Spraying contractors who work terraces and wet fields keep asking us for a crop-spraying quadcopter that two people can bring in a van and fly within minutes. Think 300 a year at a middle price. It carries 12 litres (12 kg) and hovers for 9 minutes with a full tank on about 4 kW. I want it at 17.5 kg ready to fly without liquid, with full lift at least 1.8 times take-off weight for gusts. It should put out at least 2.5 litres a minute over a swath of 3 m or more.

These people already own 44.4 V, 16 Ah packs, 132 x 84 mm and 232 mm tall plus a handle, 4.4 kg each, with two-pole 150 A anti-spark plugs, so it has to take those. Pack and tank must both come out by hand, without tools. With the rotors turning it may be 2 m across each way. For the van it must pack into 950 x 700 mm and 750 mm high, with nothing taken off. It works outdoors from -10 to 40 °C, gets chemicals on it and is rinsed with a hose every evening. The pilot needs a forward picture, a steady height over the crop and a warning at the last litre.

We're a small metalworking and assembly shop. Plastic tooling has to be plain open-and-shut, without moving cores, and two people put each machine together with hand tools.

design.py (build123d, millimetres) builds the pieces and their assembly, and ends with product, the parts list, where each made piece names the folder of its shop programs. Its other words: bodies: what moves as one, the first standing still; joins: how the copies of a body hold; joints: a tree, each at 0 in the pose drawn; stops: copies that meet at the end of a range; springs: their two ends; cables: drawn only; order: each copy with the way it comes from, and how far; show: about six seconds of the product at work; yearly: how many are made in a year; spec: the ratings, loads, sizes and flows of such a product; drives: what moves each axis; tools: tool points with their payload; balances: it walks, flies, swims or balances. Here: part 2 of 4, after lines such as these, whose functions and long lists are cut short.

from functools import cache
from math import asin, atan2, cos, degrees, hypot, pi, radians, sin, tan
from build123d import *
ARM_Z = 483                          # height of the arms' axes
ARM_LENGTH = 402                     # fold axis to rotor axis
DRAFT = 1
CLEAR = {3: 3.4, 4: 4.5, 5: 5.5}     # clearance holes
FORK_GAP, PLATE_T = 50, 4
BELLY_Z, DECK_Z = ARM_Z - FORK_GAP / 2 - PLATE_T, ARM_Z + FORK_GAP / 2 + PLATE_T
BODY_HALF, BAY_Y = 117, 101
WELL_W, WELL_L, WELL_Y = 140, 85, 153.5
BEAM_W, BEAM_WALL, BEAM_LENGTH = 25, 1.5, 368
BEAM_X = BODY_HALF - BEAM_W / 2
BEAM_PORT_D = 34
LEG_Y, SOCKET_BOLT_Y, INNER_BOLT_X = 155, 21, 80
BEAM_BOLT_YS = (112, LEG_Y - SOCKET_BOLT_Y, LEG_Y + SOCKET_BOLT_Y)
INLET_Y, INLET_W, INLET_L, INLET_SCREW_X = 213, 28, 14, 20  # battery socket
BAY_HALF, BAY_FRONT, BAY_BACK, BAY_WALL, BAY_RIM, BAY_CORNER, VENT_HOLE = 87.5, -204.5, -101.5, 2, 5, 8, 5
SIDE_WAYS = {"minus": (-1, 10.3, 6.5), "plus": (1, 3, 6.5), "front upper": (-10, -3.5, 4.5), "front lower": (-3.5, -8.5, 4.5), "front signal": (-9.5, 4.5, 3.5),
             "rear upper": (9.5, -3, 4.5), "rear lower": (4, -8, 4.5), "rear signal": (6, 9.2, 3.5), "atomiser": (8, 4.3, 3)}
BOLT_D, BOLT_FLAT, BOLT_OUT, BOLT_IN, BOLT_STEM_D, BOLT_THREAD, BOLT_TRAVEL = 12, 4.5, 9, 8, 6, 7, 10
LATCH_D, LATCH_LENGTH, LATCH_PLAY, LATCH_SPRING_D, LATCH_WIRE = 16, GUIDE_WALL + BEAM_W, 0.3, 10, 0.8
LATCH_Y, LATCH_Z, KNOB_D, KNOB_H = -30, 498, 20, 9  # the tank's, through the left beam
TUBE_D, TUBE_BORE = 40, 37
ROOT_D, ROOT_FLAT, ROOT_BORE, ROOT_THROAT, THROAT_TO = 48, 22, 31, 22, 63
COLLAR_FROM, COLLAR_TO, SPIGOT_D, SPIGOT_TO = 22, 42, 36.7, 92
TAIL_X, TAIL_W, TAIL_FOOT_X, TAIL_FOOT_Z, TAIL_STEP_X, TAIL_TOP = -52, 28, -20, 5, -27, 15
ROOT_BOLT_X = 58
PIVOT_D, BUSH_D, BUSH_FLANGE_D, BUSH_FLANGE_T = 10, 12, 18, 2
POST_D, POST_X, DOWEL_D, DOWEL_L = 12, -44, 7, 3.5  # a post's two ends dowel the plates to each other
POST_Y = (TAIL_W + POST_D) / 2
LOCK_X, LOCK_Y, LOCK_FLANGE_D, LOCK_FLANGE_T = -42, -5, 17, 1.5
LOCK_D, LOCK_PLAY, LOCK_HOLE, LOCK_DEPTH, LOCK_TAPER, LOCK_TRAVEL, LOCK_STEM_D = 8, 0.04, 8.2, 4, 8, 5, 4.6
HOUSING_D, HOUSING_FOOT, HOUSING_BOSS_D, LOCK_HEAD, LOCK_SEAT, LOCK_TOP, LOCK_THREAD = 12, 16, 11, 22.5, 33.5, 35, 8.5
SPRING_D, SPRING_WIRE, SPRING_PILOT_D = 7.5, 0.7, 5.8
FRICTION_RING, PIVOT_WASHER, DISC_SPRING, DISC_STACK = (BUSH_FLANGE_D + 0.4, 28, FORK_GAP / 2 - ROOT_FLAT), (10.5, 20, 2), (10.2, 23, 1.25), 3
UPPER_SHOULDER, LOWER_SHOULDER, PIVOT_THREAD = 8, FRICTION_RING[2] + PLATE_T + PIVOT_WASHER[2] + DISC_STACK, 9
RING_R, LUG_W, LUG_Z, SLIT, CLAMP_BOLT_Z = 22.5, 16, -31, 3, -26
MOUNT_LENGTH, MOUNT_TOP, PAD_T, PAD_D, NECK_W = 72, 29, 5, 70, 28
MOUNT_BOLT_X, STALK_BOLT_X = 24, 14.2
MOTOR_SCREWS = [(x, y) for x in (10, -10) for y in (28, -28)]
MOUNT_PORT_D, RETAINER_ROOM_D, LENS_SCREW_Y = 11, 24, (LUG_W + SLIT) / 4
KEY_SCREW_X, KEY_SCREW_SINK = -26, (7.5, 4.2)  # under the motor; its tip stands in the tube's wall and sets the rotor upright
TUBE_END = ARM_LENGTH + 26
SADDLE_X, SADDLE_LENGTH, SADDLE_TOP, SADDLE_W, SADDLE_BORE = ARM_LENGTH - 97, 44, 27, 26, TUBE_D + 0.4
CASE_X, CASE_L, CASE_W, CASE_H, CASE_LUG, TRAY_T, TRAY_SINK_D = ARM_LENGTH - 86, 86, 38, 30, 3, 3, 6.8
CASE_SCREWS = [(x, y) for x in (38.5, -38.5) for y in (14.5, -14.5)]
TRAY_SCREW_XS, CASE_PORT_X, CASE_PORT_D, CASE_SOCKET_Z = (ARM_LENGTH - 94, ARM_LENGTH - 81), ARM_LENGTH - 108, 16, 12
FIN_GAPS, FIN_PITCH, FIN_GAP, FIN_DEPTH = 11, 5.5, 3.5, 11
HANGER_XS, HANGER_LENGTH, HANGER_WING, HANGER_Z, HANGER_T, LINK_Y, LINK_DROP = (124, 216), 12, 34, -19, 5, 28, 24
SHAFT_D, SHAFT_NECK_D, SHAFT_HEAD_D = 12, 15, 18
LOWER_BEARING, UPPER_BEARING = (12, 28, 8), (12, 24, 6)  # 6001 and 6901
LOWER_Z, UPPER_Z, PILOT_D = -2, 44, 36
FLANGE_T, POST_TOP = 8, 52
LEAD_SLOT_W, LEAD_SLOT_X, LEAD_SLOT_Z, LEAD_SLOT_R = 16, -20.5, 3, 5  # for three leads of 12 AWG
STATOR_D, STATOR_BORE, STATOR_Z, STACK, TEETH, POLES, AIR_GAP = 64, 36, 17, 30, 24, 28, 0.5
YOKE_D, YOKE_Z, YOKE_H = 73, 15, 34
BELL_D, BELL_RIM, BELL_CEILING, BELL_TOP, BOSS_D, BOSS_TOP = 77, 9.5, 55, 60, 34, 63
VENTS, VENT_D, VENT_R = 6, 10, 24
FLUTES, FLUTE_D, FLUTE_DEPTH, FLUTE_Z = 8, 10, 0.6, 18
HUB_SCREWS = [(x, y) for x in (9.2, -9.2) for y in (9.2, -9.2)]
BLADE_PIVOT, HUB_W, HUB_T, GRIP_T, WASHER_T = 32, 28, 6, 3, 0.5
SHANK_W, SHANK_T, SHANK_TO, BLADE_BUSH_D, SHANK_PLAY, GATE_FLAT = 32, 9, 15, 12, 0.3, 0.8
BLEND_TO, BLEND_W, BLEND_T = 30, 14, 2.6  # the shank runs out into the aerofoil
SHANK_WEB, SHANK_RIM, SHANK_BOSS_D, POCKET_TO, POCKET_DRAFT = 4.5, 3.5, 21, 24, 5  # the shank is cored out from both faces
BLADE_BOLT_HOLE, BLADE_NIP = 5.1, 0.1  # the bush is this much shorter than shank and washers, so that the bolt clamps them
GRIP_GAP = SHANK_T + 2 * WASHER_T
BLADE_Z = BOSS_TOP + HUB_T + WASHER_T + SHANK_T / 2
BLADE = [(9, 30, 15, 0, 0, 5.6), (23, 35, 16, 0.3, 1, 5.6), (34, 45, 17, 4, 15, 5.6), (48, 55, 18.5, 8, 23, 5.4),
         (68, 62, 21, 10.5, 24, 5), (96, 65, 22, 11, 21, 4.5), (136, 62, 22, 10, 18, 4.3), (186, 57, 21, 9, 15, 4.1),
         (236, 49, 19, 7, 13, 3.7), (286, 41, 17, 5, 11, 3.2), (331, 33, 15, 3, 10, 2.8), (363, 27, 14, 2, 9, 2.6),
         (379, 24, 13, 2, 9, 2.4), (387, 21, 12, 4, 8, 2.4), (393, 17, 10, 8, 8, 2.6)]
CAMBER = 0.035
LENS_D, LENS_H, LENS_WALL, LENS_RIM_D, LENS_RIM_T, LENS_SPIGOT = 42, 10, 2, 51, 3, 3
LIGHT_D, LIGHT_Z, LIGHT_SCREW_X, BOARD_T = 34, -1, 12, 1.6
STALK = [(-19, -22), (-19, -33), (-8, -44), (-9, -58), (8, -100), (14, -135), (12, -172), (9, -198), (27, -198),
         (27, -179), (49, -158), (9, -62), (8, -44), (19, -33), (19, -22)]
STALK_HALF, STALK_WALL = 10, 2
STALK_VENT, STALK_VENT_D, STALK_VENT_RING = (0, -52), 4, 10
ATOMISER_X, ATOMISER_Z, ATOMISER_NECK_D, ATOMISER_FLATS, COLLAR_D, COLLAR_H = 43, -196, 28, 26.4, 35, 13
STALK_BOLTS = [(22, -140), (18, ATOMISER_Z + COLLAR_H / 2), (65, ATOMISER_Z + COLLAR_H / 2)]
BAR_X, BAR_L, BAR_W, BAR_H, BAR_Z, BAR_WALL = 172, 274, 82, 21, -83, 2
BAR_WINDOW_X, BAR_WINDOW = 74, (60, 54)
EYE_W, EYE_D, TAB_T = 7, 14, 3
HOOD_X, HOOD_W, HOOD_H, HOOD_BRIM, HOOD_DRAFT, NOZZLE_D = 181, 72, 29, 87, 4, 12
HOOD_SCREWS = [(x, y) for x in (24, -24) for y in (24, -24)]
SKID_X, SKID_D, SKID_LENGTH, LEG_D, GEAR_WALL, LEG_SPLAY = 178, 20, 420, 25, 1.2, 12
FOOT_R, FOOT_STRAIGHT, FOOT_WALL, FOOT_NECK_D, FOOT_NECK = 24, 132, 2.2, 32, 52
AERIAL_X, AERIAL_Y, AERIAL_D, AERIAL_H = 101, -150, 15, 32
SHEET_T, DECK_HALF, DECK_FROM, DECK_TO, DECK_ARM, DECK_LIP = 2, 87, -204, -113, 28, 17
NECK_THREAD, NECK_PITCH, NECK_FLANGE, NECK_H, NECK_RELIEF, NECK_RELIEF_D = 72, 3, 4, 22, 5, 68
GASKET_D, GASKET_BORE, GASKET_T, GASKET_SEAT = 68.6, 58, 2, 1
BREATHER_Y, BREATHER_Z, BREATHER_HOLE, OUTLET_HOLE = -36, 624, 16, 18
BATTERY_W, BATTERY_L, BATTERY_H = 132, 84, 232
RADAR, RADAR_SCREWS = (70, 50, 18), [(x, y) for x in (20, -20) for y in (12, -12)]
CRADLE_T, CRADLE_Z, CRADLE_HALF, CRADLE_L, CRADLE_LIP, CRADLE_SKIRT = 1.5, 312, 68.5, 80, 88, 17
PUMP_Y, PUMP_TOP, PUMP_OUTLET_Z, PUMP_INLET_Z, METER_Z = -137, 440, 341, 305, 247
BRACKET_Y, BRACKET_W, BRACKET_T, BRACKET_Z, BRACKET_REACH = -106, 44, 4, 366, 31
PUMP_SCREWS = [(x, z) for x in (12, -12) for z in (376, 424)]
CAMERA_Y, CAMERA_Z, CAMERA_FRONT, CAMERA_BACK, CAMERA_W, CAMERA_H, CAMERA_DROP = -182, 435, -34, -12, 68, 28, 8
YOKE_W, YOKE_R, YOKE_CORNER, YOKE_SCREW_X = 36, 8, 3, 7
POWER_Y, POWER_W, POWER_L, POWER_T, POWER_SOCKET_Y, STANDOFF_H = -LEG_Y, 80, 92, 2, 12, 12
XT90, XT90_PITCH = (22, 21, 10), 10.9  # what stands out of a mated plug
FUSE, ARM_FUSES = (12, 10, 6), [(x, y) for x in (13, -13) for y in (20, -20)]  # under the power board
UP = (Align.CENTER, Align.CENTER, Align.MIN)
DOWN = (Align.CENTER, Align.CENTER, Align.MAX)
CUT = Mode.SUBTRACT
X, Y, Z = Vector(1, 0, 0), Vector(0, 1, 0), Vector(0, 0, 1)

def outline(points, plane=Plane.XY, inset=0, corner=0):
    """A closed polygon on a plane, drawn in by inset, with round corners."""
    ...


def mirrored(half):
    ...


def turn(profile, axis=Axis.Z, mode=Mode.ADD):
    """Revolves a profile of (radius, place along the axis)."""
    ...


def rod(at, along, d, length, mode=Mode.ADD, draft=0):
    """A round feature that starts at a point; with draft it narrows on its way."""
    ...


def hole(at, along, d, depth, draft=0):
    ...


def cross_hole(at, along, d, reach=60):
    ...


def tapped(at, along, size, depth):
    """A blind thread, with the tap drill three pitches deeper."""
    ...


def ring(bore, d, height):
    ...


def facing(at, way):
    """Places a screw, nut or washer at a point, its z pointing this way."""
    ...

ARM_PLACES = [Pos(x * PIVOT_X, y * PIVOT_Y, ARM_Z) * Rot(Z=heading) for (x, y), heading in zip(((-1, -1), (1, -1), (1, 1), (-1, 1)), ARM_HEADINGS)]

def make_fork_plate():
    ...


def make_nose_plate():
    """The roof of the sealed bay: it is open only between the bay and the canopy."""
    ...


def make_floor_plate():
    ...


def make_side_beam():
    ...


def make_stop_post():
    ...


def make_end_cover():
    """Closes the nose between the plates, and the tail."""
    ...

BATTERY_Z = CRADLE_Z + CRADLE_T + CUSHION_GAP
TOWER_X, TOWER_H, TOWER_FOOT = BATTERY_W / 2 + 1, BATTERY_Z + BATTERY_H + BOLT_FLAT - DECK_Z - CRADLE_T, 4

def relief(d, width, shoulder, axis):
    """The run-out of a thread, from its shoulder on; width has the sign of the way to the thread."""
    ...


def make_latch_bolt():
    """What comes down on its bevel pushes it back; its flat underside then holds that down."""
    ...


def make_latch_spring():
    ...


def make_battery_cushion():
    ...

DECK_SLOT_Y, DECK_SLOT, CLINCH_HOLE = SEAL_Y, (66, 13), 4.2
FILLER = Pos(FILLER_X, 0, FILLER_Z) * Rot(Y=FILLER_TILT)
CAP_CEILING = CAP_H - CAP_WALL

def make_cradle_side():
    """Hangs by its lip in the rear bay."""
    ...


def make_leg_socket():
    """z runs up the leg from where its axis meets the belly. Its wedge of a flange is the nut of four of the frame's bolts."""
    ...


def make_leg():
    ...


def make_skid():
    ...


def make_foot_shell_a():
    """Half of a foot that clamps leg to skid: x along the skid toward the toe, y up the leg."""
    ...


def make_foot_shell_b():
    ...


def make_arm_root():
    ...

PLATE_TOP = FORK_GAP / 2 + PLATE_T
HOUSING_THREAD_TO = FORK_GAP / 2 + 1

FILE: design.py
HOUSING = [(HOUSING_D / 2 - 0.6, HOUSING_FOOT), (HOUSING_D / 2, HOUSING_FOOT + 0.6), (HOUSING_D / 2, HOUSING_THREAD_TO), (HOUSING_D / 2 + 0.02, HOUSING_THREAD_TO + 0.5),
           (HOUSING_D / 2 + 0.02, PLATE_TOP), (LOCK_FLANGE_D / 2, PLATE_TOP), (LOCK_FLANGE_D / 2, PLATE_TOP + LOCK_FLANGE_T), (HOUSING_BOSS_D / 2, PLATE_TOP + LOCK_FLANGE_T),
           (HOUSING_BOSS_D / 2, LOCK_TOP - 0.5), (HOUSING_BOSS_D / 2 - 0.5, LOCK_TOP)]


def make_lock_housing():
    """Pressed into the top plate, with an M12 x 1 nut under it."""
    with BuildPart() as part:
        turn([(0, HOUSING_FOOT), *HOUSING, (0, LOCK_TOP)])
        hole((0, 0, HOUSING_FOOT), Z, LOCK_D, LOCK_SEAT - HOUSING_FOOT)
        cross_hole((0, 0, 0), Z, LOCK_STEM_D + 0.2)
    return part.part


PIN_R, PIN_TIP, PIN_END, PIN_RELIEF = (LOCK_D - LOCK_PLAY) / 2, TAIL_TOP - LOCK_DEPTH, LOCK_TOP + LOCK_THREAD, (3, 1.5)
PIN_TIP_R = PIN_R - LOCK_DEPTH * tan(radians(LOCK_TAPER))
BUTTON = [(PIN_TIP_R - 0.8, PIN_TIP), (PIN_TIP_R + 0.3 * tan(radians(LOCK_TAPER)), PIN_TIP + 0.3), (PIN_R, TAIL_TOP), (PIN_R, LOCK_HEAD), (SPRING_PILOT_D / 2, LOCK_HEAD),
          (SPRING_PILOT_D / 2, LOCK_SEAT - LOCK_TRAVEL), (LOCK_STEM_D / 2, LOCK_SEAT - LOCK_TRAVEL), (LOCK_STEM_D / 2, LOCK_TOP), (2, LOCK_TOP), (2, PIN_END - 0.5), (1.5, PIN_END)]


def make_lock_button():
    """The lock's pin: it rides up the ramp of the opening arm and drops into the tail. Its knob lifts it, from outside the fork, to fold the arm."""
    with BuildPart() as part:
        turn([(0, PIN_TIP), *BUTTON, (0, PIN_END)])
        relief(*PIN_RELIEF, LOCK_TOP, Axis.Z)
    return part.part


def make_lock_spring():
    return ring(SPRING_D - 2 * SPRING_WIRE, SPRING_D, LOCK_SEAT - LOCK_HEAD)


# ================================================================ clamps
def clamp_outline(*pads):
    """A disc with a lug, and rectangles (width, from, to) that carry its load."""
    with BuildSketch(Plane.YZ) as sketch:
        Circle(RING_R)
        for width, z0, z1 in ((LUG_W, LUG_Z, -TUBE_D / 2), *pads):
            with Locations((0, z0)):
                Rectangle(width, z1 - z0, align=(Align.CENTER, Align.MIN))
        fillet([v for v in sketch.vertices() if abs(v.Y) > 1], 0.8)
    return sketch.sketch


def clamp_section(*pads):
    with BuildSketch(Plane.YZ) as sketch:
        add(Plane.YZ.to_local_coords(clamp_outline(*pads).face()))
        Circle(TUBE_D / 2, mode=CUT)
    return sketch.sketch


def clamp_body(length, pads):
    """A ring for the arm's tube, slit through its lug."""
    with BuildPart() as part:
        extrude(clamp_section(*pads), length / 2, both=True)
        Box(2 * length, SLIT, -2 * LUG_Z, align=DOWN, mode=CUT)
    return part.part


MOUNT_PADS = ((NECK_W, 15, MOUNT_TOP - PAD_T), (MOUNT_LENGTH, MOUNT_TOP - PAD_T, MOUNT_TOP))
HANGER_PADS = ((2 * HANGER_WING, HANGER_Z, HANGER_Z + HANGER_T),)
PAD_CUT, PILOT_DEPTH, LENS_THREAD = PAD_T + 0.3, 0.1 - LOWER_Z, 6


def make_motor_mount():
    with BuildPart() as part:
        add(clamp_body(MOUNT_LENGTH, MOUNT_PADS))
        with BuildSketch(Plane.XY.offset(MOUNT_TOP)):
            Rectangle(2 * PAD_D, 2 * PAD_D)
            Circle(PAD_D / 2, mode=CUT)
        extrude(amount=-PAD_CUT, mode=CUT)
        hole((0, 0, MOUNT_TOP), -Z, PILOT_D, PILOT_DEPTH)
        hole((0, 0, 0), Z, RETAINER_ROOM_D, MOUNT_TOP)
        hole((0, 0, 0), -Z, MOUNT_PORT_D, -LUG_Z)
        hole((KEY_SCREW_X, 0, 0), Z, 4, MOUNT_TOP)  # M4
        hole((KEY_SCREW_X, 0, MOUNT_TOP), -Z, *KEY_SCREW_SINK)
        for x, y in MOTOR_SCREWS:
            hole((x, y, MOUNT_TOP), -Z, CLEAR[4], PAD_T)
        for side in (1, -1):
            cross_hole((side * MOUNT_BOLT_X, 0, CLAMP_BOLT_Z), Y, CLEAR[4])
            cross_hole((side * STALK_BOLT_X, 0, CLAMP_BOLT_Z), Y, CLEAR[3])
            tapped((MOUNT_LENGTH / 2, side * LENS_SCREW_Y, CLAMP_BOLT_Z), -X, 3, LENS_THREAD)
    return part.part


def saddle_section():
    with BuildSketch(Plane.YZ) as sketch:
        Circle(RING_R)
        Rectangle(SADDLE_W, SADDLE_TOP, align=(Align.CENTER, Align.MIN))
        fillet([v for v in sketch.vertices() if abs(v.Y) > 1], 0.8)
        Circle(SADDLE_BORE / 2, mode=CUT)
    return sketch.sketch


def make_controller_saddle():
    """Bonded on the tube, over its cable port."""
    with BuildPart() as part:
        extrude(saddle_section(), SADDLE_LENGTH / 2, both=True)
        hole((CASE_PORT_X - SADDLE_X, 0, 0), Z, CASE_PORT_D, SADDLE_TOP)
        for x in TRAY_SCREW_XS:
            hole((x - SADDLE_X, 0, 0), Z, 3, SADDLE_TOP)  # M3
    return part.part


def make_bar_hanger():
    with BuildPart() as part:
        add(clamp_body(HANGER_LENGTH, HANGER_PADS))
        cross_hole((0, 0, CLAMP_BOLT_Z), Y, CLEAR[4], LUG_W / 2)
        for side in (1, -1):
            hole((0, side * LINK_Y, HANGER_Z), Z, CLEAR[4], HANGER_T)
    return part.part


# ================================================================ speed controller
def make_controller_tray():
    with BuildPart() as part:
        with BuildSketch():
            RectangleRounded(CASE_L, CASE_W, 3)
            with Locations((CASE_PORT_X - CASE_X, 0)):
                Circle(CASE_PORT_D / 2, mode=CUT)
            with Locations(*CASE_SCREWS):
                Circle(3 / 2, mode=CUT)  # M3
        extrude(amount=TRAY_T)
        with Locations(*[(x - CASE_X, 0, TRAY_T) for x in TRAY_SCREW_XS]):
            CounterSinkHole(CLEAR[3] / 2, TRAY_SINK_D / 2, counter_sink_angle=90)
    return part.part


# ================================================================ motor
BASE_OUTSIDE = [(PILOT_D / 2 - 0.52, LOWER_Z), (PILOT_D / 2 - 0.02, LOWER_Z + 0.5), (PILOT_D / 2 - 0.02, 0), (PAD_D / 2, 0), (PAD_D / 2, FLANGE_T),
                (STATOR_BORE / 2 + 2, FLANGE_T), (STATOR_BORE / 2 + 2, STATOR_Z), (STATOR_BORE / 2 - 0.02, STATOR_Z),
                (STATOR_BORE / 2 - 0.02, POST_TOP - 1), (STATOR_BORE / 2 - 1, POST_TOP)]
LOWER_TOP, UPPER_TOP = LOWER_Z + LOWER_BEARING[2], UPPER_Z + UPPER_BEARING[2]
LOWER_SEAT, UPPER_SEAT = (LOWER_BEARING[1] - 0.02) / 2, (UPPER_BEARING[1] + 0.03) / 2  # radii: N7, and a gap for retaining compound
BASE_INSIDE = [(10.5, POST_TOP), (10.5, UPPER_TOP + 0.5), (UPPER_SEAT, UPPER_TOP + 0.5), (UPPER_SEAT, UPPER_Z), (12.5, UPPER_Z - 1),
               (12.5, LOWER_TOP), (LOWER_SEAT, LOWER_TOP), (LOWER_SEAT, LOWER_Z + 0.4), (LOWER_SEAT + 0.4, LOWER_Z)]


def make_motor_base():
    """Both bearings go in from below. The lower is pressed onto its shoulder and takes the thrust; the upper is bonded where the clamped shaft puts it."""
    with BuildPart() as part:
        turn(BASE_OUTSIDE + BASE_INSIDE)
        for x, y in MOTOR_SCREWS:
            hole((x, y, 0), Z, 4, FLANGE_T)  # M4
        with BuildSketch(Plane.XY.offset(LEAD_SLOT_Z)):
            with Locations((LEAD_SLOT_X, 0)):
                RectangleRounded(PAD_D / 2, LEAD_SLOT_W, LEAD_SLOT_R, align=(Align.MAX, Align.CENTER))
        extrude(amount=FLANGE_T - LEAD_SLOT_Z, mode=CUT)
    return part.part


BELL_OUTSIDE = [(BELL_D / 2, BELL_RIM), (BELL_D / 2, BELL_TOP - 7), (BELL_D / 2 - 7, BELL_TOP), (BOSS_D / 2, BELL_TOP), (BOSS_D / 2, BOSS_TOP)]
BELL_INSIDE = [(SHAFT_NECK_D / 2 + 0.5, BOSS_TOP), (SHAFT_NECK_D / 2, BOSS_TOP - 0.5), (SHAFT_NECK_D / 2, BELL_CEILING), (30, BELL_CEILING), (35, BELL_CEILING - 5), (35, YOKE_Z + YOKE_H),
               (YOKE_D / 2, YOKE_Z + YOKE_H), (YOKE_D / 2, BELL_RIM + 0.5), (YOKE_D / 2 + 0.5, BELL_RIM)]
FLUTE_R = (BELL_D + FLUTE_D) / 2 - FLUTE_DEPTH


def make_motor_bell():
    with BuildPart() as part:
        turn(BELL_OUTSIDE + BELL_INSIDE)
        with BuildSketch(Plane.XY.offset(BELL_CEILING - 1)):
            with PolarLocations(VENT_R, VENTS):
                Circle(VENT_D / 2)
            with Locations(*HUB_SCREWS):
                Circle(4 / 2)  # M4
        extrude(amount=BOSS_TOP, mode=CUT)
        with BuildSketch(Plane.XY.offset(FLUTE_Z)):
            with PolarLocations(FLUTE_R, FLUTES):
                Circle(FLUTE_D / 2)
        extrude(amount=BELL_TOP, mode=CUT)
    return part.part


SHAFT_END, SHAFT_THREAD = LOWER_Z + 0.6, 12
SHAFT = [(SHAFT_D / 2 - 0.5, SHAFT_END), (SHAFT_D / 2, SHAFT_END + 0.8), (SHAFT_D / 2, UPPER_TOP), (SHAFT_NECK_D / 2 - 0.3, UPPER_TOP), (SHAFT_NECK_D / 2 + 0.02, UPPER_TOP + 1),
         (SHAFT_NECK_D / 2 + 0.02, BOSS_TOP), (SHAFT_HEAD_D / 2 - 0.02, BOSS_TOP), (SHAFT_HEAD_D / 2 - 0.02, BOSS_TOP + 2.5), (SHAFT_HEAD_D / 2 - 0.52, BOSS_TOP + 3)]


def make_motor_shaft():
    """Pressed through the bell; its head carries the thrust and centres the hub."""
    with BuildPart() as part:
        turn([(0, SHAFT_END), *SHAFT, (0, BOSS_TOP + 3)])
        tapped((0, 0, SHAFT_END), Z, 5, SHAFT_THREAD)
    return part.part


SLEEVE = (SHAFT_D + 0.2, 15, UPPER_Z - LOWER_TOP)  # bore, outside, length
RETAINER = (CLEAR[5], 16, 3)
BLADE_BUSH = (5.2, BLADE_BUSH_D - 0.05, GRIP_GAP - BLADE_NIP)


def make_bearing_sleeve():
    return ring(*SLEEVE)


def make_shaft_retainer():
    return ring(*RETAINER)


# ================================================================ propeller
HUB_BLOCK = 2 * (BLADE_PIVOT - SHANK_W / 2 - SHANK_PLAY)


def make_hub():
    """The block in the middle spaces the grip plate, and stops the folded blades."""
    with BuildPart() as part:
        with BuildSketch():
            SlotCenterToCenter(2 * BLADE_PIVOT, HUB_W)
        extrude(amount=HUB_T)
        Box(HUB_BLOCK, HUB_W, HUB_T + GRIP_GAP, align=UP)
        Hole(SHAFT_HEAD_D / 2)
        with Locations(*HUB_SCREWS):
            Hole(CLEAR[4] / 2)
        with GridLocations(2 * BLADE_PIVOT, 0, 2, 1):
            Hole(5 / 2)  # M5
    return part.part


def make_grip_plate():
    """Fits closely on the blades' bolts, and so takes half of their pull."""
    with BuildPart() as part:
        with BuildSketch():
            SlotCenterToCenter(2 * BLADE_PIVOT, HUB_W)
            with Locations(*HUB_SCREWS):
                Circle(CLEAR[4] / 2, mode=CUT)
            with GridLocations(2 * BLADE_PIVOT, 0, 2, 1):
                Circle(BLADE_BOLT_HOLE / 2, mode=CUT)
        extrude(amount=GRIP_T)
    return part.part


def make_blade_bush():
    return ring(*BLADE_BUSH)


def camber_point(row, u, rise=0):
    """The point at u of the chord behind the leading edge, rise above the mean line."""
    x, chord, lead_y, lead_z, pitch, _ = row
    width, arch = chord * cos(radians(pitch)), CAMBER * chord * min(pitch / 15, 1)
    return Vector(x, lead_y - u * width, lead_z - u * width * tan(radians(pitch)) + 4 * arch * u * (1 - u) + rise)


def aerofoil(row, side):
    """The upper (1) or lower (-1) line of a section: thickest at a third of the chord, with a trailing edge that a mould can fill."""
    half, angles = side * row[5] / 2.11, [pi * k / 8 for k in range(9)]
    points = [camber_point(row, (1 - cos(a)) / 2, half * sin(a) * (1 + 0.35 * cos(a))) for a in angles]
    return Edge.make_spline(points, [Z * 1.35 * half, Z * -0.65 * half], parameters=angles, scale=False)


def blade_rows():
    """The blade's sections at even steps along a smooth curve, and closer at the tip."""
    rows = []
    for a, b, c, d in zip([BLADE[0], *BLADE], BLADE, BLADE[1:], [*BLADE[2:], BLADE[-1]]):
        steps = max(round((c[0] - b[0]) / 14), 1)
        for k in range(steps):
            t, span = k / steps, c[0] - b[0]
            rows.append([(1 + 2 * t) * (1 - t) ** 2 * q + t * t * (3 - 2 * t) * r + span * t * (1 - t) * ((1 - t) * (r - p) / (c[0] - a[0]) - t * (s - q) / (d[0] - b[0]))
                         for p, q, r, s in zip(a, b, c, d)])
    return [*rows, BLADE[-1]]


def blade_shank():
    """At 3,700 rpm the blade pulls 2.1 kN: 53 MPa at the eye's flank, and 25 in hover. Wet and at 40 C the nylon bears 90."""
    with BuildPart() as part:
        with BuildSketch():
            Circle(SHANK_W / 2)
            Polygon((0, -SHANK_W / 2), (SHANK_TO, -SHANK_W / 2), (BLEND_TO, -BLEND_W / 2), (BLEND_TO, BLEND_W / 2), (SHANK_TO, SHANK_W / 2), (0, SHANK_W / 2), align=None)
            split(bisect_by=Plane.YZ.offset(GATE_FLAT - SHANK_W / 2))  # sinks the gate's scar
        extrude(amount=SHANK_T / 2, both=True, taper=DRAFT)
        side = [(-SHANK_W, SHANK_T / 2), (SHANK_TO, SHANK_T / 2), (BLEND_TO, BLEND_T / 2)]
        extrude(outline([*side, *[(x, -z) for x, z in reversed(side)]], Plane.XZ), SHANK_W, both=True, mode=Mode.INTERSECT)
        Hole(BLADE_BUSH_D / 2 + 0.1)
    return part.part


def blade_pockets(side):
    """What is cored out of the shank's upper (1) or lower (-1) face: it leaves a rim, and a boss round the eye."""
    inner = SHANK_W / 2 - SHANK_RIM
    with BuildPart() as part:
        with BuildSketch(Plane.XY.offset(side * SHANK_WEB / 2)) as plan:
            Circle(inner)
            Polygon((0, -inner), (SHANK_TO - 2, -inner), (POCKET_TO, -BLEND_W / 2), (POCKET_TO, BLEND_W / 2), (SHANK_TO - 2, inner), (0, inner), align=None)
            fillet(plan.vertices().filter_by(lambda v: v.X > 1), 3)
            Circle(SHANK_BOSS_D / 2, mode=CUT)
        extrude(amount=side * SHANK_T / 2, taper=-POCKET_DRAFT)
    return part.part


@cache
def make_blade_ccw():
    """x runs out from the pivot; the leading edge is toward +y."""
    with BuildPart() as part:
        loft([Face(Wire([aerofoil(row, 1), aerofoil(row, -1)])) for row in blade_rows()])
        add(blade_shank())
        add([blade_pockets(1), blade_pockets(-1)], mode=CUT)
    return part.part


def make_blade_cw():
    with BuildPart() as part:
        add(make_blade_ccw())
        mirror(about=Plane.XZ, mode=Mode.REPLACE)
    return part.part


# ================================================================ lights
def make_lens():
    with BuildPart() as part:
        rod((0, 0, 0), Z, LENS_D, LENS_H, draft=3)
        fillet(part.edges().sort_by(Axis.Z)[-1], 4.5)
        with BuildSketch():
            Circle(LENS_RIM_D / 2)
            with Locations((0, LUG_Z - 2)):
                RectangleRounded(LUG_W + 2, 20, 4, align=(Align.CENTER, Align.MIN))
        extrude(amount=LENS_RIM_T)
        rod((0, 0, 0), -Z, TUBE_D - 0.2, LENS_SPIGOT, draft=DRAFT)
        with BuildPart(mode=CUT) as room:
            rod((0, 0, -LENS_SPIGOT), Z, TUBE_D - 2 * LENS_WALL, LENS_SPIGOT + LENS_H - LENS_WALL, draft=DRAFT)
            fillet(room.edges().sort_by(Axis.Z)[-1], 2.5)
        for side in (1, -1):
            rod((side * LIGHT_SCREW_X, 0, LIGHT_Z), Z, 4.6, LENS_H - LENS_WALL / 2 - LIGHT_Z, draft=-DRAFT)
            hole((side * LIGHT_SCREW_X, 0, LIGHT_Z), Z, 1.8, 7.5)
            cross_hole((side * LENS_SCREW_Y, CLAMP_BOLT_Z, 0), Z, CLEAR[3])
    return part.part


def make_light_board():
    with BuildPart() as part:
        Cylinder(LIGHT_D / 2, BOARD_T, align=UP)
        with GridLocations(2 * LIGHT_SCREW_X, 0, 2, 1):
            Hole(2.4 / 2)
    return part.part


# ================================================================ stalk
def stalk_form(inset=0):
    with BuildPart() as part:
        loft([outline(STALK, inset=inset), outline(STALK, Plane.XY.offset(STALK_HALF - inset), inset + 0.2)], ruled=True)
    return part.part


STALK_PORTS = [(ATOMISER_X - 3, 7), (ATOMISER_X - 11, 4)]  # hose and lead: x, diameter
STALK_HOLES = [(STALK_BOLT_X, CLAMP_BOLT_Z), (-STALK_BOLT_X, CLAMP_BOLT_Z), *STALK_BOLTS]


def stalk_openings():
    """What opens a shell along its split: the collar's bore, the room for the mount's lug, and the ports."""
    with BuildPart() as part:
        rod((ATOMISER_X, ATOMISER_Z - 2, 0), Y, ATOMISER_NECK_D, COLLAR_H + 4)
        with BuildSketch():
            with Locations((ATOMISER_X, ATOMISER_Z + COLLAR_H / 2)):
                Rectangle(COLLAR_D, COLLAR_H + 4)
        extrude(amount=ATOMISER_NECK_D / 2 + 1, taper=5, mode=Mode.INTERSECT)
        with Locations((ATOMISER_X, ATOMISER_Z + COLLAR_H / 2, ATOMISER_FLATS / 2)):  # leaves a pad for the neck's flat
            Box(11, COLLAR_H - 2, 1.5, align=UP, mode=CUT)
        extrude(outline(mirrored([(21, -18), (21, LUG_Z - 0.3)])), LUG_W / 2, dir=Z, taper=3)
        for x, d in STALK_PORTS:
            rod((x, ATOMISER_Z + COLLAR_H, 0), Y, d, 23)
    return part.part


@cache
def make_stalk_shell_a():
    """Half of a stalk: its head straddles the mount's lug, its collar grips the atomiser."""
    with BuildPart() as part:
        add(stalk_form())
        with BuildPart():
            turn([(ATOMISER_FLATS / 2 - 0.2, ATOMISER_Z), (COLLAR_D / 2, ATOMISER_Z + 0.6), (COLLAR_D / 2, ATOMISER_Z + COLLAR_H - 0.6),
                  (ATOMISER_FLATS / 2 - 0.2, ATOMISER_Z + COLLAR_H)], Axis((ATOMISER_X, 0, 0), Y))
            split(bisect_by=Plane.XY)
        with BuildSketch():  # the ear of the collar
            with Locations(Vector(STALK_BOLTS[-1]) - X * 2):
                SlotOverall(13, 9)
        extrude(amount=4, taper=DRAFT)
        add(stalk_form(STALK_WALL), mode=CUT)
        add(stalk_openings(), mode=CUT)
        for x, y in STALK_BOLTS[:2]:
            rod((x, y, 0), Z, 7, STALK_HALF - 1, draft=-DRAFT)
        for x, y in STALK_HOLES:
            cross_hole((x, y, 0), Z, CLEAR[3])
        rod((*STALK_VENT, STALK_HALF), Z, STALK_VENT_RING, 0.6, draft=20)
        cross_hole((*STALK_VENT, 0), Z, STALK_VENT_D)
    return part.part


def make_stalk_shell_b():
    with BuildPart() as part:
        add(make_stalk_shell_a())
        mirror(about=Plane.YZ, mode=Mode.REPLACE)
    return part.part


# ================================================================ spray bar
EYE_Z = HANGER_Z - LINK_DROP
TAB_Y = LINK_Y - EYE_W / 2  # the face that a link lies on
BAR_RIB_XS = (-56, 62, 100)


def bar_form(inset=0):
    with BuildPart() as part:
        with BuildSketch():
            RectangleRounded(BAR_L - 2 * inset, BAR_W - 2 * inset, 4 - inset)
        extrude(amount=BAR_H - inset, taper=DRAFT)
        fillet(part.faces().sort_by(Axis.Z)[-1].edges(), 3 - inset)
        with BuildSketch():
            with Locations((BAR_WINDOW_X - BAR_X, 0)):
                RectangleRounded(BAR_WINDOW[0] + 2 * inset, BAR_WINDOW[1] + 2 * inset, 4 + inset)
        extrude(amount=BAR_H, taper=-DRAFT, mode=CUT)
    return part.part


def bar_blank():
    eye = EYE_Z - BAR_Z
    with BuildPart() as part:
        add(bar_form())
        add(bar_form(BAR_WALL), mode=CUT)
        with BuildSketch(Plane.XY.offset(BAR_H - 5)):
            with Locations(*[(x, 0) for x in BAR_RIB_XS]):
                Rectangle(1.2, BAR_W - 3)
        extrude(amount=4, taper=-0.6)
        for x, y in HOOD_SCREWS:
            rod((HOOD_X - BAR_X + x, y, 0), Z, 6, BAR_H - 1, draft=-0.6)
            hole((HOOD_X - BAR_X + x, y, 0), Z, 2.5, BAR_H - 4, draft=0.6)
        for x in HANGER_XS:  # a tab for each link
            for side in (1, -1):
                for z, length in ((BAR_H - 1, 24), (eye + 6, 10)):
                    with BuildSketch(Plane.XY.offset(z)):
                        with Locations((x - BAR_X, side * (TAB_Y - TAB_T / 2))):
                            Rectangle(length, TAB_T + 2 * (eye - z) * tan(radians(0.6)))
                loft(ruled=True)
    return part.part


def make_spray_bar():
    """Open underneath, where the hoses run to the nozzle."""
    with BuildPart() as part:
        add(bar_blank())
        for x in HANGER_XS:
            cross_hole((x - BAR_X, 0, EYE_Z - BAR_Z), Y, CLEAR[4])
    return part.part


def hood_form(inset=0):
    """z runs from the brim up to the roof."""
    with BuildPart() as part:
        with BuildSketch():
            RectangleRounded(HOOD_W - 2 * inset, HOOD_W - 2 * inset, 8 - inset)
        extrude(amount=HOOD_H - inset, taper=HOOD_DRAFT)
    return part.part


def make_nozzle_hood():
    with BuildPart() as part:
        add(hood_form())
        with BuildSketch():
            RectangleRounded(HOOD_BRIM, HOOD_BRIM, 3)
        extrude(amount=BAR_WALL + 0.5)
        add(hood_form(BAR_WALL), mode=CUT)
        Hole(NOZZLE_D / 2 + 0.1)
        with Locations(*HOOD_SCREWS):
            Hole(CLEAR[3] / 2)
    return part.part


# ================================================================ bought parts, to their catalogue sizes
HEADS = {"ISO4762": {3: (5.5, 3, 2.5), 4: (7, 4, 3)}, "ISO7380": {3: (5.7, 1.65, 2), 4: (7.6, 2.2, 2.5), 5: (9.5, 2.75, 3)},
         "ISO10642": {3: (6.72, 1.86, 2)}, "TAPPING": {2.2: (4.2, 1.83, 1.6), 2.9: (5.5, 2.41, 2)}}  # across, high, key
NUTS = {3: (5.5, 2.4, 4), 4: (7, 3.2, 5)}  # across flats, height of the hexagon, height


@cache
def make_screw(standard, d, length):
    across, high, key = HEADS[standard][d]
    r, edge = d / 2, across / 2
    head = {"ISO4762": [(r, 0), (edge, 0), (edge, 0.9 * high), (0.9 * edge, high)],
            "ISO7380": [(r, 0), (edge, 0), (edge, 0.15 * high), (0.9 * edge, 0.4 * high), (0.7 * edge, 0.73 * high), (0.4 * edge, high)],
            "ISO10642": [(r, -high), (edge, 0)],
            "TAPPING": [(r, 0), (edge, 0), (edge, 0.58 * high), (0.66 * edge, high)]}[standard]
    tip = [(0.2 * r, -length), (r, 0.8 * d - length)] if standard == "TAPPING" else [(0.76 * r, -length), (r, 0.12 * d - length)]
    with BuildPart() as part:
        turn([(0, -length), *tip, *head, (0, head[-1][1])])
        with BuildSketch(Plane.XY.offset(head[-1][1])):
            RegularPolygon(key / 2, 6, major_radius=False)
        extrude(amount=-0.55 * high, mode=CUT)
    return part.part


@cache
def make_lock_nut(d):
    flats, hexagon, height = NUTS[d]
    with BuildPart() as part:
        with BuildSketch():
            RegularPolygon(flats / 2, 6, major_radius=False)
        extrude(amount=hexagon)
        rod((0, 0, hexagon), Z, 0.94 * flats, height - hexagon, draft=15)
        Hole(d / 2)
    return part.part


def make_thin_nut(d, flats, height):
    with BuildPart() as part:
        with BuildSketch():
            RegularPolygon(flats / 2, 6, major_radius=False)
            Circle(d / 2, mode=CUT)
        extrude(amount=height)
    return part.part


def make_lock_knob():
    with BuildPart() as part:
        turn([(2, 0), (4, 0), (4, 5.2), (8, 5.2), (8, 9.2), (2, 9.2)])
    return part.part


def make_latch_knob():
    with BuildPart() as part:
        turn([(0, 0), (5.5, 0), (5.5, 3), (KNOB_D / 2, 4.5), (KNOB_D / 2, KNOB_H - 1.5), (KNOB_D / 2 - 3, KNOB_H), (0, KNOB_H)])
        hole((0, 0, 0), Z, 5, BOLT_THREAD + 0.8)
    return part.part


def make_clinch_nut():
    with BuildPart() as part:
        turn([(1.5, -0.9), (CLINCH_HOLE / 2, -0.9), (CLINCH_HOLE / 2, 0), (3.15, 0), (3.15, 1.5), (1.5, 1.5)])
    return part.part


def make_inner_ring(bore, d, width):
    return ring(bore, bore + 0.32 * (d - bore), width)


def make_outer_ring(bore, d, width):
    race, seal = (d - 0.32 * (d - bore)) / 2, (bore + 0.32 * (d - bore)) / 2 + 0.05
    with BuildPart() as part:
        turn([(d / 2, 0), (d / 2, width), (race, width), (race, width - 0.3), (seal, width - 0.3), (seal, 0.3), (race, 0.3), (race, 0)])
    return part.part


def make_disc_springs():
    """Two, rim to rim, as fitted; they are 3.8 high when free."""
    bore, d, t = DISC_SPRING
    with BuildPart() as part:
        turn([(bore / 2, 0), (d / 2, DISC_STACK / 2 - t), (d / 2, DISC_STACK / 2 + t), (bore / 2, DISC_STACK), (bore / 2, DISC_STACK - t), (d / 2 - 0.5, DISC_STACK / 2), (bore / 2, t)])
    return part.part


def make_pivot_bush():
    with BuildPart() as part:
        turn([(PIVOT_D / 2 + 0.02, -BUSH_FLANGE_T), (BUSH_FLANGE_D / 2, -BUSH_FLANGE_T), (BUSH_FLANGE_D / 2, 0), (BUSH_D / 2 + 0.03, 0), (BUSH_D / 2 + 0.03, PLATE_T - 0.4),
              (BUSH_D / 2 - 0.2, PLATE_T), (PIVOT_D / 2 + 0.02, PLATE_T)])
    return part.part


def make_pivot_screw(shoulder):
    with BuildPart() as part:
        turn([(0, -PIVOT_THREAD), (3.3, -PIVOT_THREAD), (4, 0.7 - PIVOT_THREAD), (4, 0), (PIVOT_D / 2 - 0.02, 0), (PIVOT_D / 2 - 0.02, shoulder), (8, shoulder), (8, shoulder + 2),
              (7, shoulder + 3), (0, shoulder + 3)])
        with BuildSketch(Plane.XY.offset(shoulder + 3)):
            RegularPolygon(5 / 2, 6, major_radius=False)
        extrude(amount=-3.5, mode=CUT)
    return part.part


LINER_BORE, LINER_LIP, LINER_LENGTH = 18, 4, 22


def make_throat_liner():
    """Its round lip stands out of the root's throat, where the harness bends."""
    with BuildPart() as part:
        add(ring(LINER_BORE, ROOT_THROAT - 0.1, LINER_LENGTH))
        fillet(part.edges().filter_by(GeomType.CIRCLE).group_by(SortBy.RADIUS)[0], 1.8)
    return part.part

def make_arm_tube():
    with BuildPart() as part:
        rod((COLLAR_TO, 0, 0), X, TUBE_D, TUBE_END - COLLAR_TO)
        cross_hole((0, 0, 0), X, TUBE_BORE, TUBE_END + 1)
        cross_hole((ROOT_BOLT_X, 0, 0), Y, CLEAR[5])
        hole((CASE_PORT_X, 0, 0), Z, CASE_PORT_D, TUBE_D)
        hole((ARM_LENGTH, 0, 0), -Z, MOUNT_PORT_D, TUBE_D)
        hole((ARM_LENGTH + KEY_SCREW_X, 0, 0), Z, 4.1, TUBE_D)
    return part.part


def make_stator_core():
    with BuildPart() as part:
        with BuildSketch():
            Circle(STATOR_D / 2)
            Circle(STATOR_D / 2 - 1.5, mode=CUT)
            with PolarLocations(STATOR_D / 2, TEETH, start_angle=180 / TEETH):
                Rectangle(6, 2, mode=CUT)
            Circle(STATOR_BORE / 2 + 3.5)
            with PolarLocations(STATOR_D / 2 - 6, TEETH):
                Rectangle(10, 2.8)
            Circle(STATOR_BORE / 2, mode=CUT)
        extrude(amount=STACK)
    return part.part


def make_stator_winding():
    """Twenty-four potted coils, each round one tooth."""
    inner, outer = STATOR_BORE / 2 + 3.6, STATOR_D / 2 - 1.8
    with BuildPart() as part:
        turn([(inner, -3), (inner + 1.5, -5), (outer - 1.5, -5), (outer, -3), (outer, STACK + 3), (outer - 1.5, STACK + 5), (inner + 1.5, STACK + 5), (inner, STACK + 3)])
        with BuildSketch():
            with PolarLocations(STATOR_D / 2 - 6, TEETH):
                Rectangle(12, 2.8)
        extrude(amount=STACK, mode=CUT)
        with BuildSketch(Plane.XY.offset(STACK)):
            with PolarLocations(STATOR_D / 2 - 6, TEETH, start_angle=180 / TEETH):
                Rectangle(12, 1)
        extrude(amount=5, mode=CUT)
    return part.part


def make_magnet_ring():
    with BuildPart() as part:
        with BuildSketch():
            Circle(YOKE_D / 2 - 0.02)
            Circle(STATOR_D / 2 + AIR_GAP, mode=CUT)
            with PolarLocations(STATOR_D / 2 + 1, POLES):
                Rectangle(4, 1.4, mode=CUT)
        extrude(amount=YOKE_H)
    return part.part


def unit(length, width, height, corner):
    """A boxed electronic unit."""
    with BuildPart() as part:
        with BuildSketch():
            RectangleRounded(length, width, corner)
        extrude(amount=height)
        chamfer(part.faces().sort_by(Axis.Z)[-1].edges(), 1)
    return part.part


def make_speed_controller():
    """Potted in a finned aluminium case, which stands in the downwash; it has a nook for each screw."""
    with BuildPart() as part:
        with BuildSketch():
            Rectangle(CASE_L, CASE_W)
        extrude(amount=CASE_H, taper=DRAFT)
        chamfer(part.faces().sort_by(Axis.Z)[-1].edges().filter_by(Axis.X), 6)
        with BuildSketch(Plane.XY.offset(CASE_LUG)):
            with Locations(*[(x + 4 * x / abs(x), y + 4 * y / abs(y)) for x, y in CASE_SCREWS]):
                RectangleRounded(15, 15, 3.5)
        with BuildSketch(Plane.XY.offset(CASE_H - FIN_DEPTH)):
            with GridLocations(FIN_PITCH, 0, FIN_GAPS, 1):
                Rectangle(FIN_GAP, CASE_W)
        extrude(amount=CASE_H, mode=CUT)
        for x, y in CASE_SCREWS:
            hole((x, y, 0), Z, CLEAR[3], CASE_LUG)
        with BuildSketch(Plane.YZ.offset(-CASE_L / 2)):  # its end cover lies sunk
            with Locations((0, CASE_H / 2 + 1)):
                RectangleRounded(18, 20, 4)
        extrude(amount=1.5, mode=CUT)
        hole((CASE_PORT_X - CASE_X, 0, 0), Z, CASE_PORT_D + 3, CASE_SOCKET_Z)  # the harness's sockets, over the port
    return part.part


def make_height_radar():
    """It looks along z."""
    with BuildPart() as part:
        add(unit(*RADAR, 8))
        for x, y in RADAR_SCREWS:
            hole((x, y, 0), Z, 3, 6)
    return part.part


def make_flight_controller():
    with BuildPart() as part:
        add(unit(72, 50, 18, 5))
        with Locations((0, -25, 4)):
            with GridLocations(11, 0, 6, 1):
                Box(9, 6, 6, align=UP, mode=CUT)  # keyed sockets
    return part.part


def make_aerial():
    with BuildPart() as part:
        Cylinder(AERIAL_D / 2, AERIAL_H, align=UP)
        fillet(part.edges().sort_by(Axis.Z)[-1], 1.5)
        rod((0, 0, 0), -Z, 8, 8)
    return part.part


def make_battery():
    with BuildPart() as part:
        Box(BATTERY_W, BATTERY_L, BATTERY_H, align=UP)
        fillet(part.edges(), 4)
        with BuildSketch(Plane.XZ) as handle:
            with Locations((0, BATTERY_H)):
                RectangleRounded(100, 64, 10)
                RectangleRounded(80, 44, 5, mode=CUT)
        extrude(amount=8, both=True)
    return part.part


PLUG_NOSE = (22, 9, 12)


def make_battery_socket():
    with BuildPart() as part:
        with BuildSketch():
            RectangleRounded(2 * INLET_SCREW_X + 9, INLET_L + 3, 4)
            with GridLocations(2 * INLET_SCREW_X, 0, 2, 1):
                Circle(CLEAR[3] / 2, mode=CUT)
        extrude(amount=2)
        with BuildSketch(Plane.XY.offset(10)):
            RectangleRounded(INLET_W - 0.6, INLET_L - 0.6, 3)
        extrude(amount=-42)
        with Locations((0, 0, 10)):
            Box(*PLUG_NOSE, align=DOWN, mode=CUT)
    return part.part


def make_battery_plug():
    with BuildPart() as part:
        add(unit(INLET_W, INLET_L, 18, 3))
        Box(PLUG_NOSE[0], PLUG_NOSE[1] + 0.06, PLUG_NOSE[2], align=DOWN)
    return part.part


def make_pump():
    """Motor on top, diaphragm head under it, an outlet to each side and the inlet below."""
    back = BRACKET_Y - BRACKET_T - PUMP_Y
    with BuildPart() as part:
        rod((0, 0, PUMP_TOP), -Z, 45, 57)
        with BuildSketch(Plane.XY.offset(362)):
            RectangleRounded(50, 46, 7)
        extrude(amount=22)
        with Locations((0, back, BRACKET_Z + 2)):
            Box(36, 16, 64, align=(Align.CENTER, Align.MAX, Align.MIN))
        rod((0, 0, PUMP_INLET_Z), Z, 31, 58)
        with Locations((0, 0, PUMP_OUTLET_Z)):
            Box(34, 34, 30)
        for side in (1, -1):
            rod((0, 0, PUMP_OUTLET_Z), X * side, 9, 26)
            rod((side * 24, 0, PUMP_OUTLET_Z), X * side, 14, 12)
        rod((-8, 0, PUMP_OUTLET_Z - 3), -Y, 8, 22)  # to the bleed valve
        hole((0, 0, PUMP_INLET_Z), Z, 16, 12)
        for x, z in PUMP_SCREWS:
            hole((x, back, z), -Y, 4, 9)
    return part.part


def make_flow_meter():
    with BuildPart() as part:
        turn([(0, METER_Z), (9, METER_Z), (15, METER_Z + 8), (15, PUMP_INLET_Z), (8, PUMP_INLET_Z), (8, PUMP_INLET_Z + 10), (0, PUMP_INLET_Z + 10)])
        for z in (263, 292):
            with BuildSketch(Plane.XY.offset(z)):
                SlotOverall(40, 10)
                Circle(16.5)
            extrude(amount=6)
    return part.part


def make_bleed_valve():
    with BuildPart() as part:
        rod((0, 0, 0), Z, 6, PLATE_T + 1)
        Box(20, 12, 26, align=DOWN)
        for side in (1, -1):
            rod((side * 5.5, 0, -26), -Z, 8, 13)
    return part.part


LAMP_X, LAMP_D, WINDOW_D = 24, 14, 9


def make_camera():
    """About its tilt axis."""
    with BuildPart() as part:
        with BuildSketch(Plane.XZ.offset(-CAMERA_BACK)):
            with Locations((0, -CAMERA_DROP)):
                RectangleRounded(CAMERA_W, CAMERA_H, 11)
        extrude(amount=CAMERA_BACK - CAMERA_FRONT)
        chamfer(part.faces().sort_by(Axis.Y)[0].edges(), 2)
        with BuildSketch(Plane.YZ):
            with Locations((CAMERA_BACK / 2, 0)):
                SlotCenterToCenter(-CAMERA_BACK, 11)
            Circle(CLEAR[4] / 2, mode=CUT)
        extrude(amount=YOKE_W / 2 - SHEET_T - 0.8, both=True)
        for x, d in ((LAMP_X, LAMP_D), (-LAMP_X, LAMP_D), (0, WINDOW_D)):
            hole((x, CAMERA_FRONT, -CAMERA_DROP), Y, d, 1.5)
    return part.part


def make_glass(d):
    with BuildPart() as part:
        Cylinder(d / 2, 2.5, align=UP)
        chamfer(part.edges().sort_by(Axis.Z)[-1], 0.9)
    return part.part


def make_grommet(d, bore, wall):
    with BuildPart() as part:
        turn([(bore / 2, -1.5), (d / 2 - 0.3, -1.5), (d / 2 + 0.7, 0), (d / 2, 0), (d / 2, wall), (d / 2 + 2, wall), (d / 2 + 2, wall + 1.5), (bore / 2, wall + 1.5)])
    return part.part


def make_cable_seal(d, wall, ways):
    """A slit rubber plug that closes round each cable; z = 0 is the middle of the wall."""
    half = [(d / 2, wall / 2), (d / 2 + 1.2, wall / 2), (d / 2 - 0.3, wall / 2 + 1.5), (0, wall / 2 + 1.5)]
    with BuildPart() as part:
        turn([*[(r, -s) for r, s in half[::-1]], *half])
        for x, y, cable in ways.values():
            cross_hole((x, y, 0), Z, cable)
    return part.part


def make_cable_bush(d, length):
    """Set in its hole with sealant."""
    with BuildPart() as part:
        turn([(d / 2 - 0.6, -length), (d / 2 - 0.2, -length), (d / 2 - 0.05, 1 - length), (d / 2 - 0.05, 0), (d / 2 + 1, 0), (d / 2 + 1, 1), (d / 2 - 0.6, 1)])
    return part.part


def make_breather():
    with BuildPart() as part:
        turn([(0, 27), (14, 27), (17, 24), (17, 5), (19, 3), (19, 0), (BREATHER_HOLE / 2 - 0.1, 0), (BREATHER_HOLE / 2 - 0.1, -3), (3, -3), (3, 20), (0, 20)])
    return part.part


OUTLET_BARB, OUTLET_WAY = Vector(0, -24, -19), Vector(0, -cos(radians(20)), -sin(radians(20)))


def make_tank_outlet():
    with BuildPart() as part:
        turn([(0, -21), (12, -21), (15, -18), (15, 0), (OUTLET_HOLE / 2 - 0.1, 0), (OUTLET_HOLE / 2 - 0.1, 16), (0, 16)])
        rod(OUTLET_BARB, -OUTLET_WAY, 12, 24)
        hole((0, 0, 16), -Z, 12, 30)
        hole(OUTLET_BARB, -OUTLET_WAY, 8, 24)
    return part.part


def make_rod_end():
    """About its eye, the shank upward."""
    with BuildPart() as part:
        cross = Axis((0, 0, 0), Y)
        turn([(2, -EYE_W / 2), (3.5, -EYE_W / 2), (4.5, -2.5), (EYE_D / 2, -2.5), (EYE_D / 2, 2.5), (4.5, 2.5), (3.5, EYE_W / 2), (2, EYE_W / 2)], cross)
        turn([(0, 5), (2.2, 5), (3.2, 10), (3.2, LINK_DROP - 4), (4.5, LINK_DROP - 4), (4.5, LINK_DROP), (0, LINK_DROP)])
        hole((0, 0, LINK_DROP), -Z, 4, 10)
    return part.part


def make_nozzle_body():
    """Stands on the hood's roof, with a push fitting for each of two hoses."""
    with BuildPart() as part:
        Box(22, 26, 13, align=UP)
        for side in (1, -1):
            rod((0, side * 6.5, 6.5), -X, 11, 22)
        rod((0, 0, 0), -Z, NOZZLE_D, 12)
    return part.part


def make_nozzle_cap():
    with BuildPart() as part:
        with BuildSketch():
            RegularPolygon(10, 6, major_radius=False)
        extrude(amount=-14)
        rod((0, 0, -14), -Z, 12, 7, draft=15)
        hole((0, 0, 0), -Z, NOZZLE_D, 12)
        with Locations((0, 0, -21)):
            Box(1, 12, 4, mode=CUT)
    return part.part


def make_atomiser():
    with BuildPart() as part:
        turn([(0, -33), (3, -33), (3, -30), (16, -30), (16, 0), (ATOMISER_NECK_D / 2, 0), (ATOMISER_NECK_D / 2, COLLAR_H), (15, COLLAR_H), (15, COLLAR_H + 1.5), (0, COLLAR_H + 1.5)])
        with GridLocations(0, ATOMISER_FLATS + 4, 1, 2):  # two flats on its neck
            Box(ATOMISER_NECK_D, 4, COLLAR_H, align=UP, mode=CUT)
    return part.part


def make_atomiser_disc():
    with BuildPart() as part:
        turn([(0, -39), (8, -39), (21, -37), (21, -36), (6, -35), (6, -31), (3.05, -31), (3.05, -33.1), (0, -33.1)])
    return part.part


# ================================================================ places
TURNED = Rot(Z=180)
FLIP = Rot(X=180)
ENDS = (TURNED, Location())  # front, rear
FRONT_ARMS, REAR_ARMS = ARM_PLACES[:2], ARM_PLACES[2:]
MOTOR = Pos(ARM_LENGTH, 0, MOUNT_TOP)
ROTOR = MOTOR * Rot(Z=90)
BLADE_ROOTS = [ROTOR * half * Pos(BLADE_PIVOT, 0, BLADE_Z) for half in (Location(), TURNED)]
LIGHT = Plane((ARM_LENGTH + MOUNT_LENGTH / 2, 0, 0), x_dir=Y, z_dir=X).location
CASE = Pos(CASE_X, 0, SADDLE_TOP)
STALK_PLACE = Pos(ARM_LENGTH, 0, 0) * Rot(X=90)
ATOMISER = Pos(ARM_LENGTH + ATOMISER_X, 0, ATOMISER_Z)
HOOD_ROOF = Pos(HOOD_X, 0, BAR_Z)
SIDES = (Location(), TURNED)  # right, left
GEAR = [side * Pos(SKID_X, 0, FOOT_R) * Rot(Y=-LEG_SPLAY) for side in SIDES]
LEGS = [gear * Pos(Y=end * LEG_Y) for gear in GEAR for end in (-1, 1)]
FEET = [gear * Plane((0, end * LEG_Y, 0), x_dir=Y * end, z_dir=X * end).location for gear in GEAR for end in (-1, 1)]
BEAM_BOLTS = [side * Pos(BEAM_X, end * y) for side in SIDES for end in (-1, 1) for y in BEAM_BOLT_YS]
BEAM_PORTS = [side * facing((BEAM_X + wall * (BEAM_W / 2 - BEAM_WALL), end * LEG_Y, ARM_Z), X * wall) for side in SIDES for end in (-1, 1) for wall in (1, -1)]
SOCKET_BOLTS = [side * Pos(INNER_BOLT_X, end * y) for side in SIDES for end in (-1, 1) for y in BEAM_BOLT_YS[1:]]
POWER = Pos(0, POWER_Y, BELLY_Z + PLATE_T)
CAMERA = Pos(0, CAMERA_Y, CAMERA_Z)
CAP = FILLER * Pos(Z=NECK_H + 0.8 * GASKET_T - CAP_CEILING)
CRADLE_SIDES = [Pos(Y=WELL_Y) * side for side in SIDES]
BATTERY = Pos(0, WELL_Y, BATTERY_Z)
GUIDES = [side * Pos(BODY_HALF - BEAM_W, 0, DECK_Z - PLATE_T) for side in SIDES]
LATCHES = {"tank": Pos(LATCH_LENGTH - BODY_HALF, LATCH_Y, LATCH_Z), "battery": Pos(TOWER_X, WELL_Y, DECK_Z + CRADLE_T + TOWER_H) * TURNED}
LOCK = Pos(LOCK_X, LOCK_Y)
POWER_TOP = BELLY_Z + PLATE_T + STANDOFF_H + POWER_T
ARM_PLUGS = [Pos(side * (POWER_W + XT90[0]) / 2, POWER_Y + end * POWER_SOCKET_Y, POWER_TOP) for side, end in ((-1, -1), (1, -1), (1, 1), (-1, 1))]


def on(parents, *places):
    return [parent * place for parent in parents for place in places]


def on_arms(*places):
    return on(ARM_PLACES, *places)


def spots(points, z=0):
    return [Pos(x, y, z) for x, y in points]


def clamp_bolts(side):
    """The heads (side 1) or nuts (side -1) of a motor mount's clamp."""
    return [facing((ARM_LENGTH + end * MOUNT_BOLT_X, side * LUG_W / 2, CLAMP_BOLT_Z), Y * side) for end in (1, -1)]


def stalk_bolts(side):
    return [STALK_PLACE * facing((x, y, side * STALK_HALF), Z * side) for x, y in STALK_HOLES[:-1]]


def post_ends(rise):
    return [place * Pos(POST_X, side * POST_Y, PLATE_TOP + rise) for arm in ARM_PLACES for place, side in ((arm, 1), (arm * FLIP, -1))]


LINKS = [(x, side) for x in HANGER_XS for side in (1, -1)]

if __name__ == "__main__":
    fork_plate, side_beam, stop_post, end_cover = make_fork_plate(), make_side_beam(), make_stop_post(), make_end_cover()
    leg_socket, leg, skid, foot_a, foot_b = make_leg_socket(), make_leg(), make_skid(), make_foot_shell_a(), make_foot_shell_b()
    arm_root, arm_tube, liner, root_screw = make_arm_root(), make_arm_tube(), make_throat_liner(), make_screw("ISO7380", 5, 8)
    lock_housing, lock_nut, lock_button, lock_spring, lock_knob = make_lock_housing(), make_thin_nut(HOUSING_D, 18, 6), make_lock_button(), make_lock_spring(), make_lock_knob()
    latch_bolt, latch_spring, latch_knob, cushion = make_latch_bolt(), make_latch_spring(), make_latch_knob(), make_battery_cushion()
    pivot_bush, pivot_screw, brake_screw = make_pivot_bush(), make_pivot_screw(UPPER_SHOULDER), make_pivot_screw(LOWER_SHOULDER)
    friction_ring, pivot_washer, disc_springs = ring(*FRICTION_RING), ring(*PIVOT_WASHER), make_disc_springs()
    motor_mount, saddle, tray, controller = make_motor_mount(), make_controller_saddle(), make_controller_tray(), make_speed_controller()
    motor_base, core, winding, magnet_ring, bell, shaft = make_motor_base(), make_stator_core(), make_stator_winding(), make_magnet_ring(), make_motor_bell(), make_motor_shaft()
    lower_inner, lower_outer = make_inner_ring(*LOWER_BEARING), make_outer_ring(*LOWER_BEARING)
    upper_inner, upper_outer = make_inner_ring(*UPPER_BEARING), make_outer_ring(*UPPER_BEARING)
    sleeve, retainer, hub, grip_plate, blade_bush = make_bearing_sleeve(), make_shaft_retainer(), make_hub(), make_grip_plate(), make_blade_bush()
    blade_ccw, blade_cw, blade_washer = make_blade_ccw(), make_blade_cw(), ring(BLADE_BUSH_D + 0.2, HUB_W, WASHER_T)
    lens, light_board, stalk_a, stalk_b = make_lens(), make_light_board(), make_stalk_shell_a(), make_stalk_shell_b()
    atomiser, disc, hanger, rod_end, spray_bar = make_atomiser(), make_atomiser_disc(), make_bar_hanger(), make_rod_end(), make_spray_bar()
    nozzle_hood, nozzle_body, nozzle_cap, aerial, thin_nut = make_nozzle_hood(), make_nozzle_body(), make_nozzle_cap(), make_aerial(), make_thin_nut(8, 13, 4)
    standoff, washer3, washer4, lamp = ring(3.2, 6, STANDOFF_H), ring(3.2, 7, 0.5), ring(4.3, 9, 0.8), make_glass(LAMP_D)
    beam_grommet, eye_spacer = make_grommet(BEAM_PORT_D, BEAM_PORT_D - 3, BEAM_WALL), ring(4.3, 7, 2 * (TAB_Y - TAB_T))
    saddle_bush, mount_bush, cradle_side = make_cable_bush(CASE_PORT_D, 12), make_cable_bush(MOUNT_PORT_D, 12), make_cradle_side()
    side_seal, arm_plug, arm_fuse, clinch_nut = make_cable_seal(BEAM_PORT_D, BAY_WALL, SIDE_WAYS), unit(*XT90, 1), unit(*FUSE, 2), make_clinch_nut()
    nut3, nut4 = make_lock_nut(3), make_lock_nut(4)
    cap_screw = lambda d, length: make_screw("ISO4762", d, length)
    button = lambda d, length: make_screw("ISO7380", d, length)
    tapping = lambda d, length: make_screw("TAPPING", d, length)
    deck_top = DECK_Z + SHEET_T

    assembly = Compound(children=[
        Pos(Z=BELLY_Z) * TURNED * make_floor_plate(),  # Floor plate-1
        *[Pos(Z=z) * fork_plate for z in (BELLY_Z, DECK_Z - PLATE_T)],  # Fork plate
        Pos(Z=DECK_Z - PLATE_T) * TURNED * make_nose_plate(),  # Nose plate-1
        *[side * Pos(BEAM_X, 0, ARM_Z) * side_beam for side in SIDES],  # Side beam
        *[place * beam_grommet for place in BEAM_PORTS],  # Beam grommet
        *[place * Pos(Z=DECK_Z) * cap_screw(4, 65) for place in BEAM_BOLTS[::3]],  # Beam bolt
        *[place * Pos(Z=DECK_Z) * cap_screw(4, 65) for k, place in enumerate(BEAM_BOLTS) if k % 3],  # Leg beam bolt with thread lock
        *[place * Pos(Z=BELLY_Z) * FLIP * nut4 for place in BEAM_BOLTS[::3]],  # Beam nut
        *[place * stop_post for place in on_arms(Pos(POST_X, POST_Y, -FORK_GAP / 2))],  # Stop post
        *[place * washer4 for place in post_ends(0)],  # Post washer
        *[place * button(4, 12) for place in post_ends(0.8)],  # Post screw with thread lock
        *[place * Pos(Z=FORK_GAP / 2) * pivot_bush for place in on_arms(Location(), FLIP)],  # Pivot bush
        *[place * friction_ring for place in on_arms(Pos(Z=-FORK_GAP / 2))],  # Friction ring
        *[place * lock_housing for place in on_arms(LOCK)],  # Lock housing
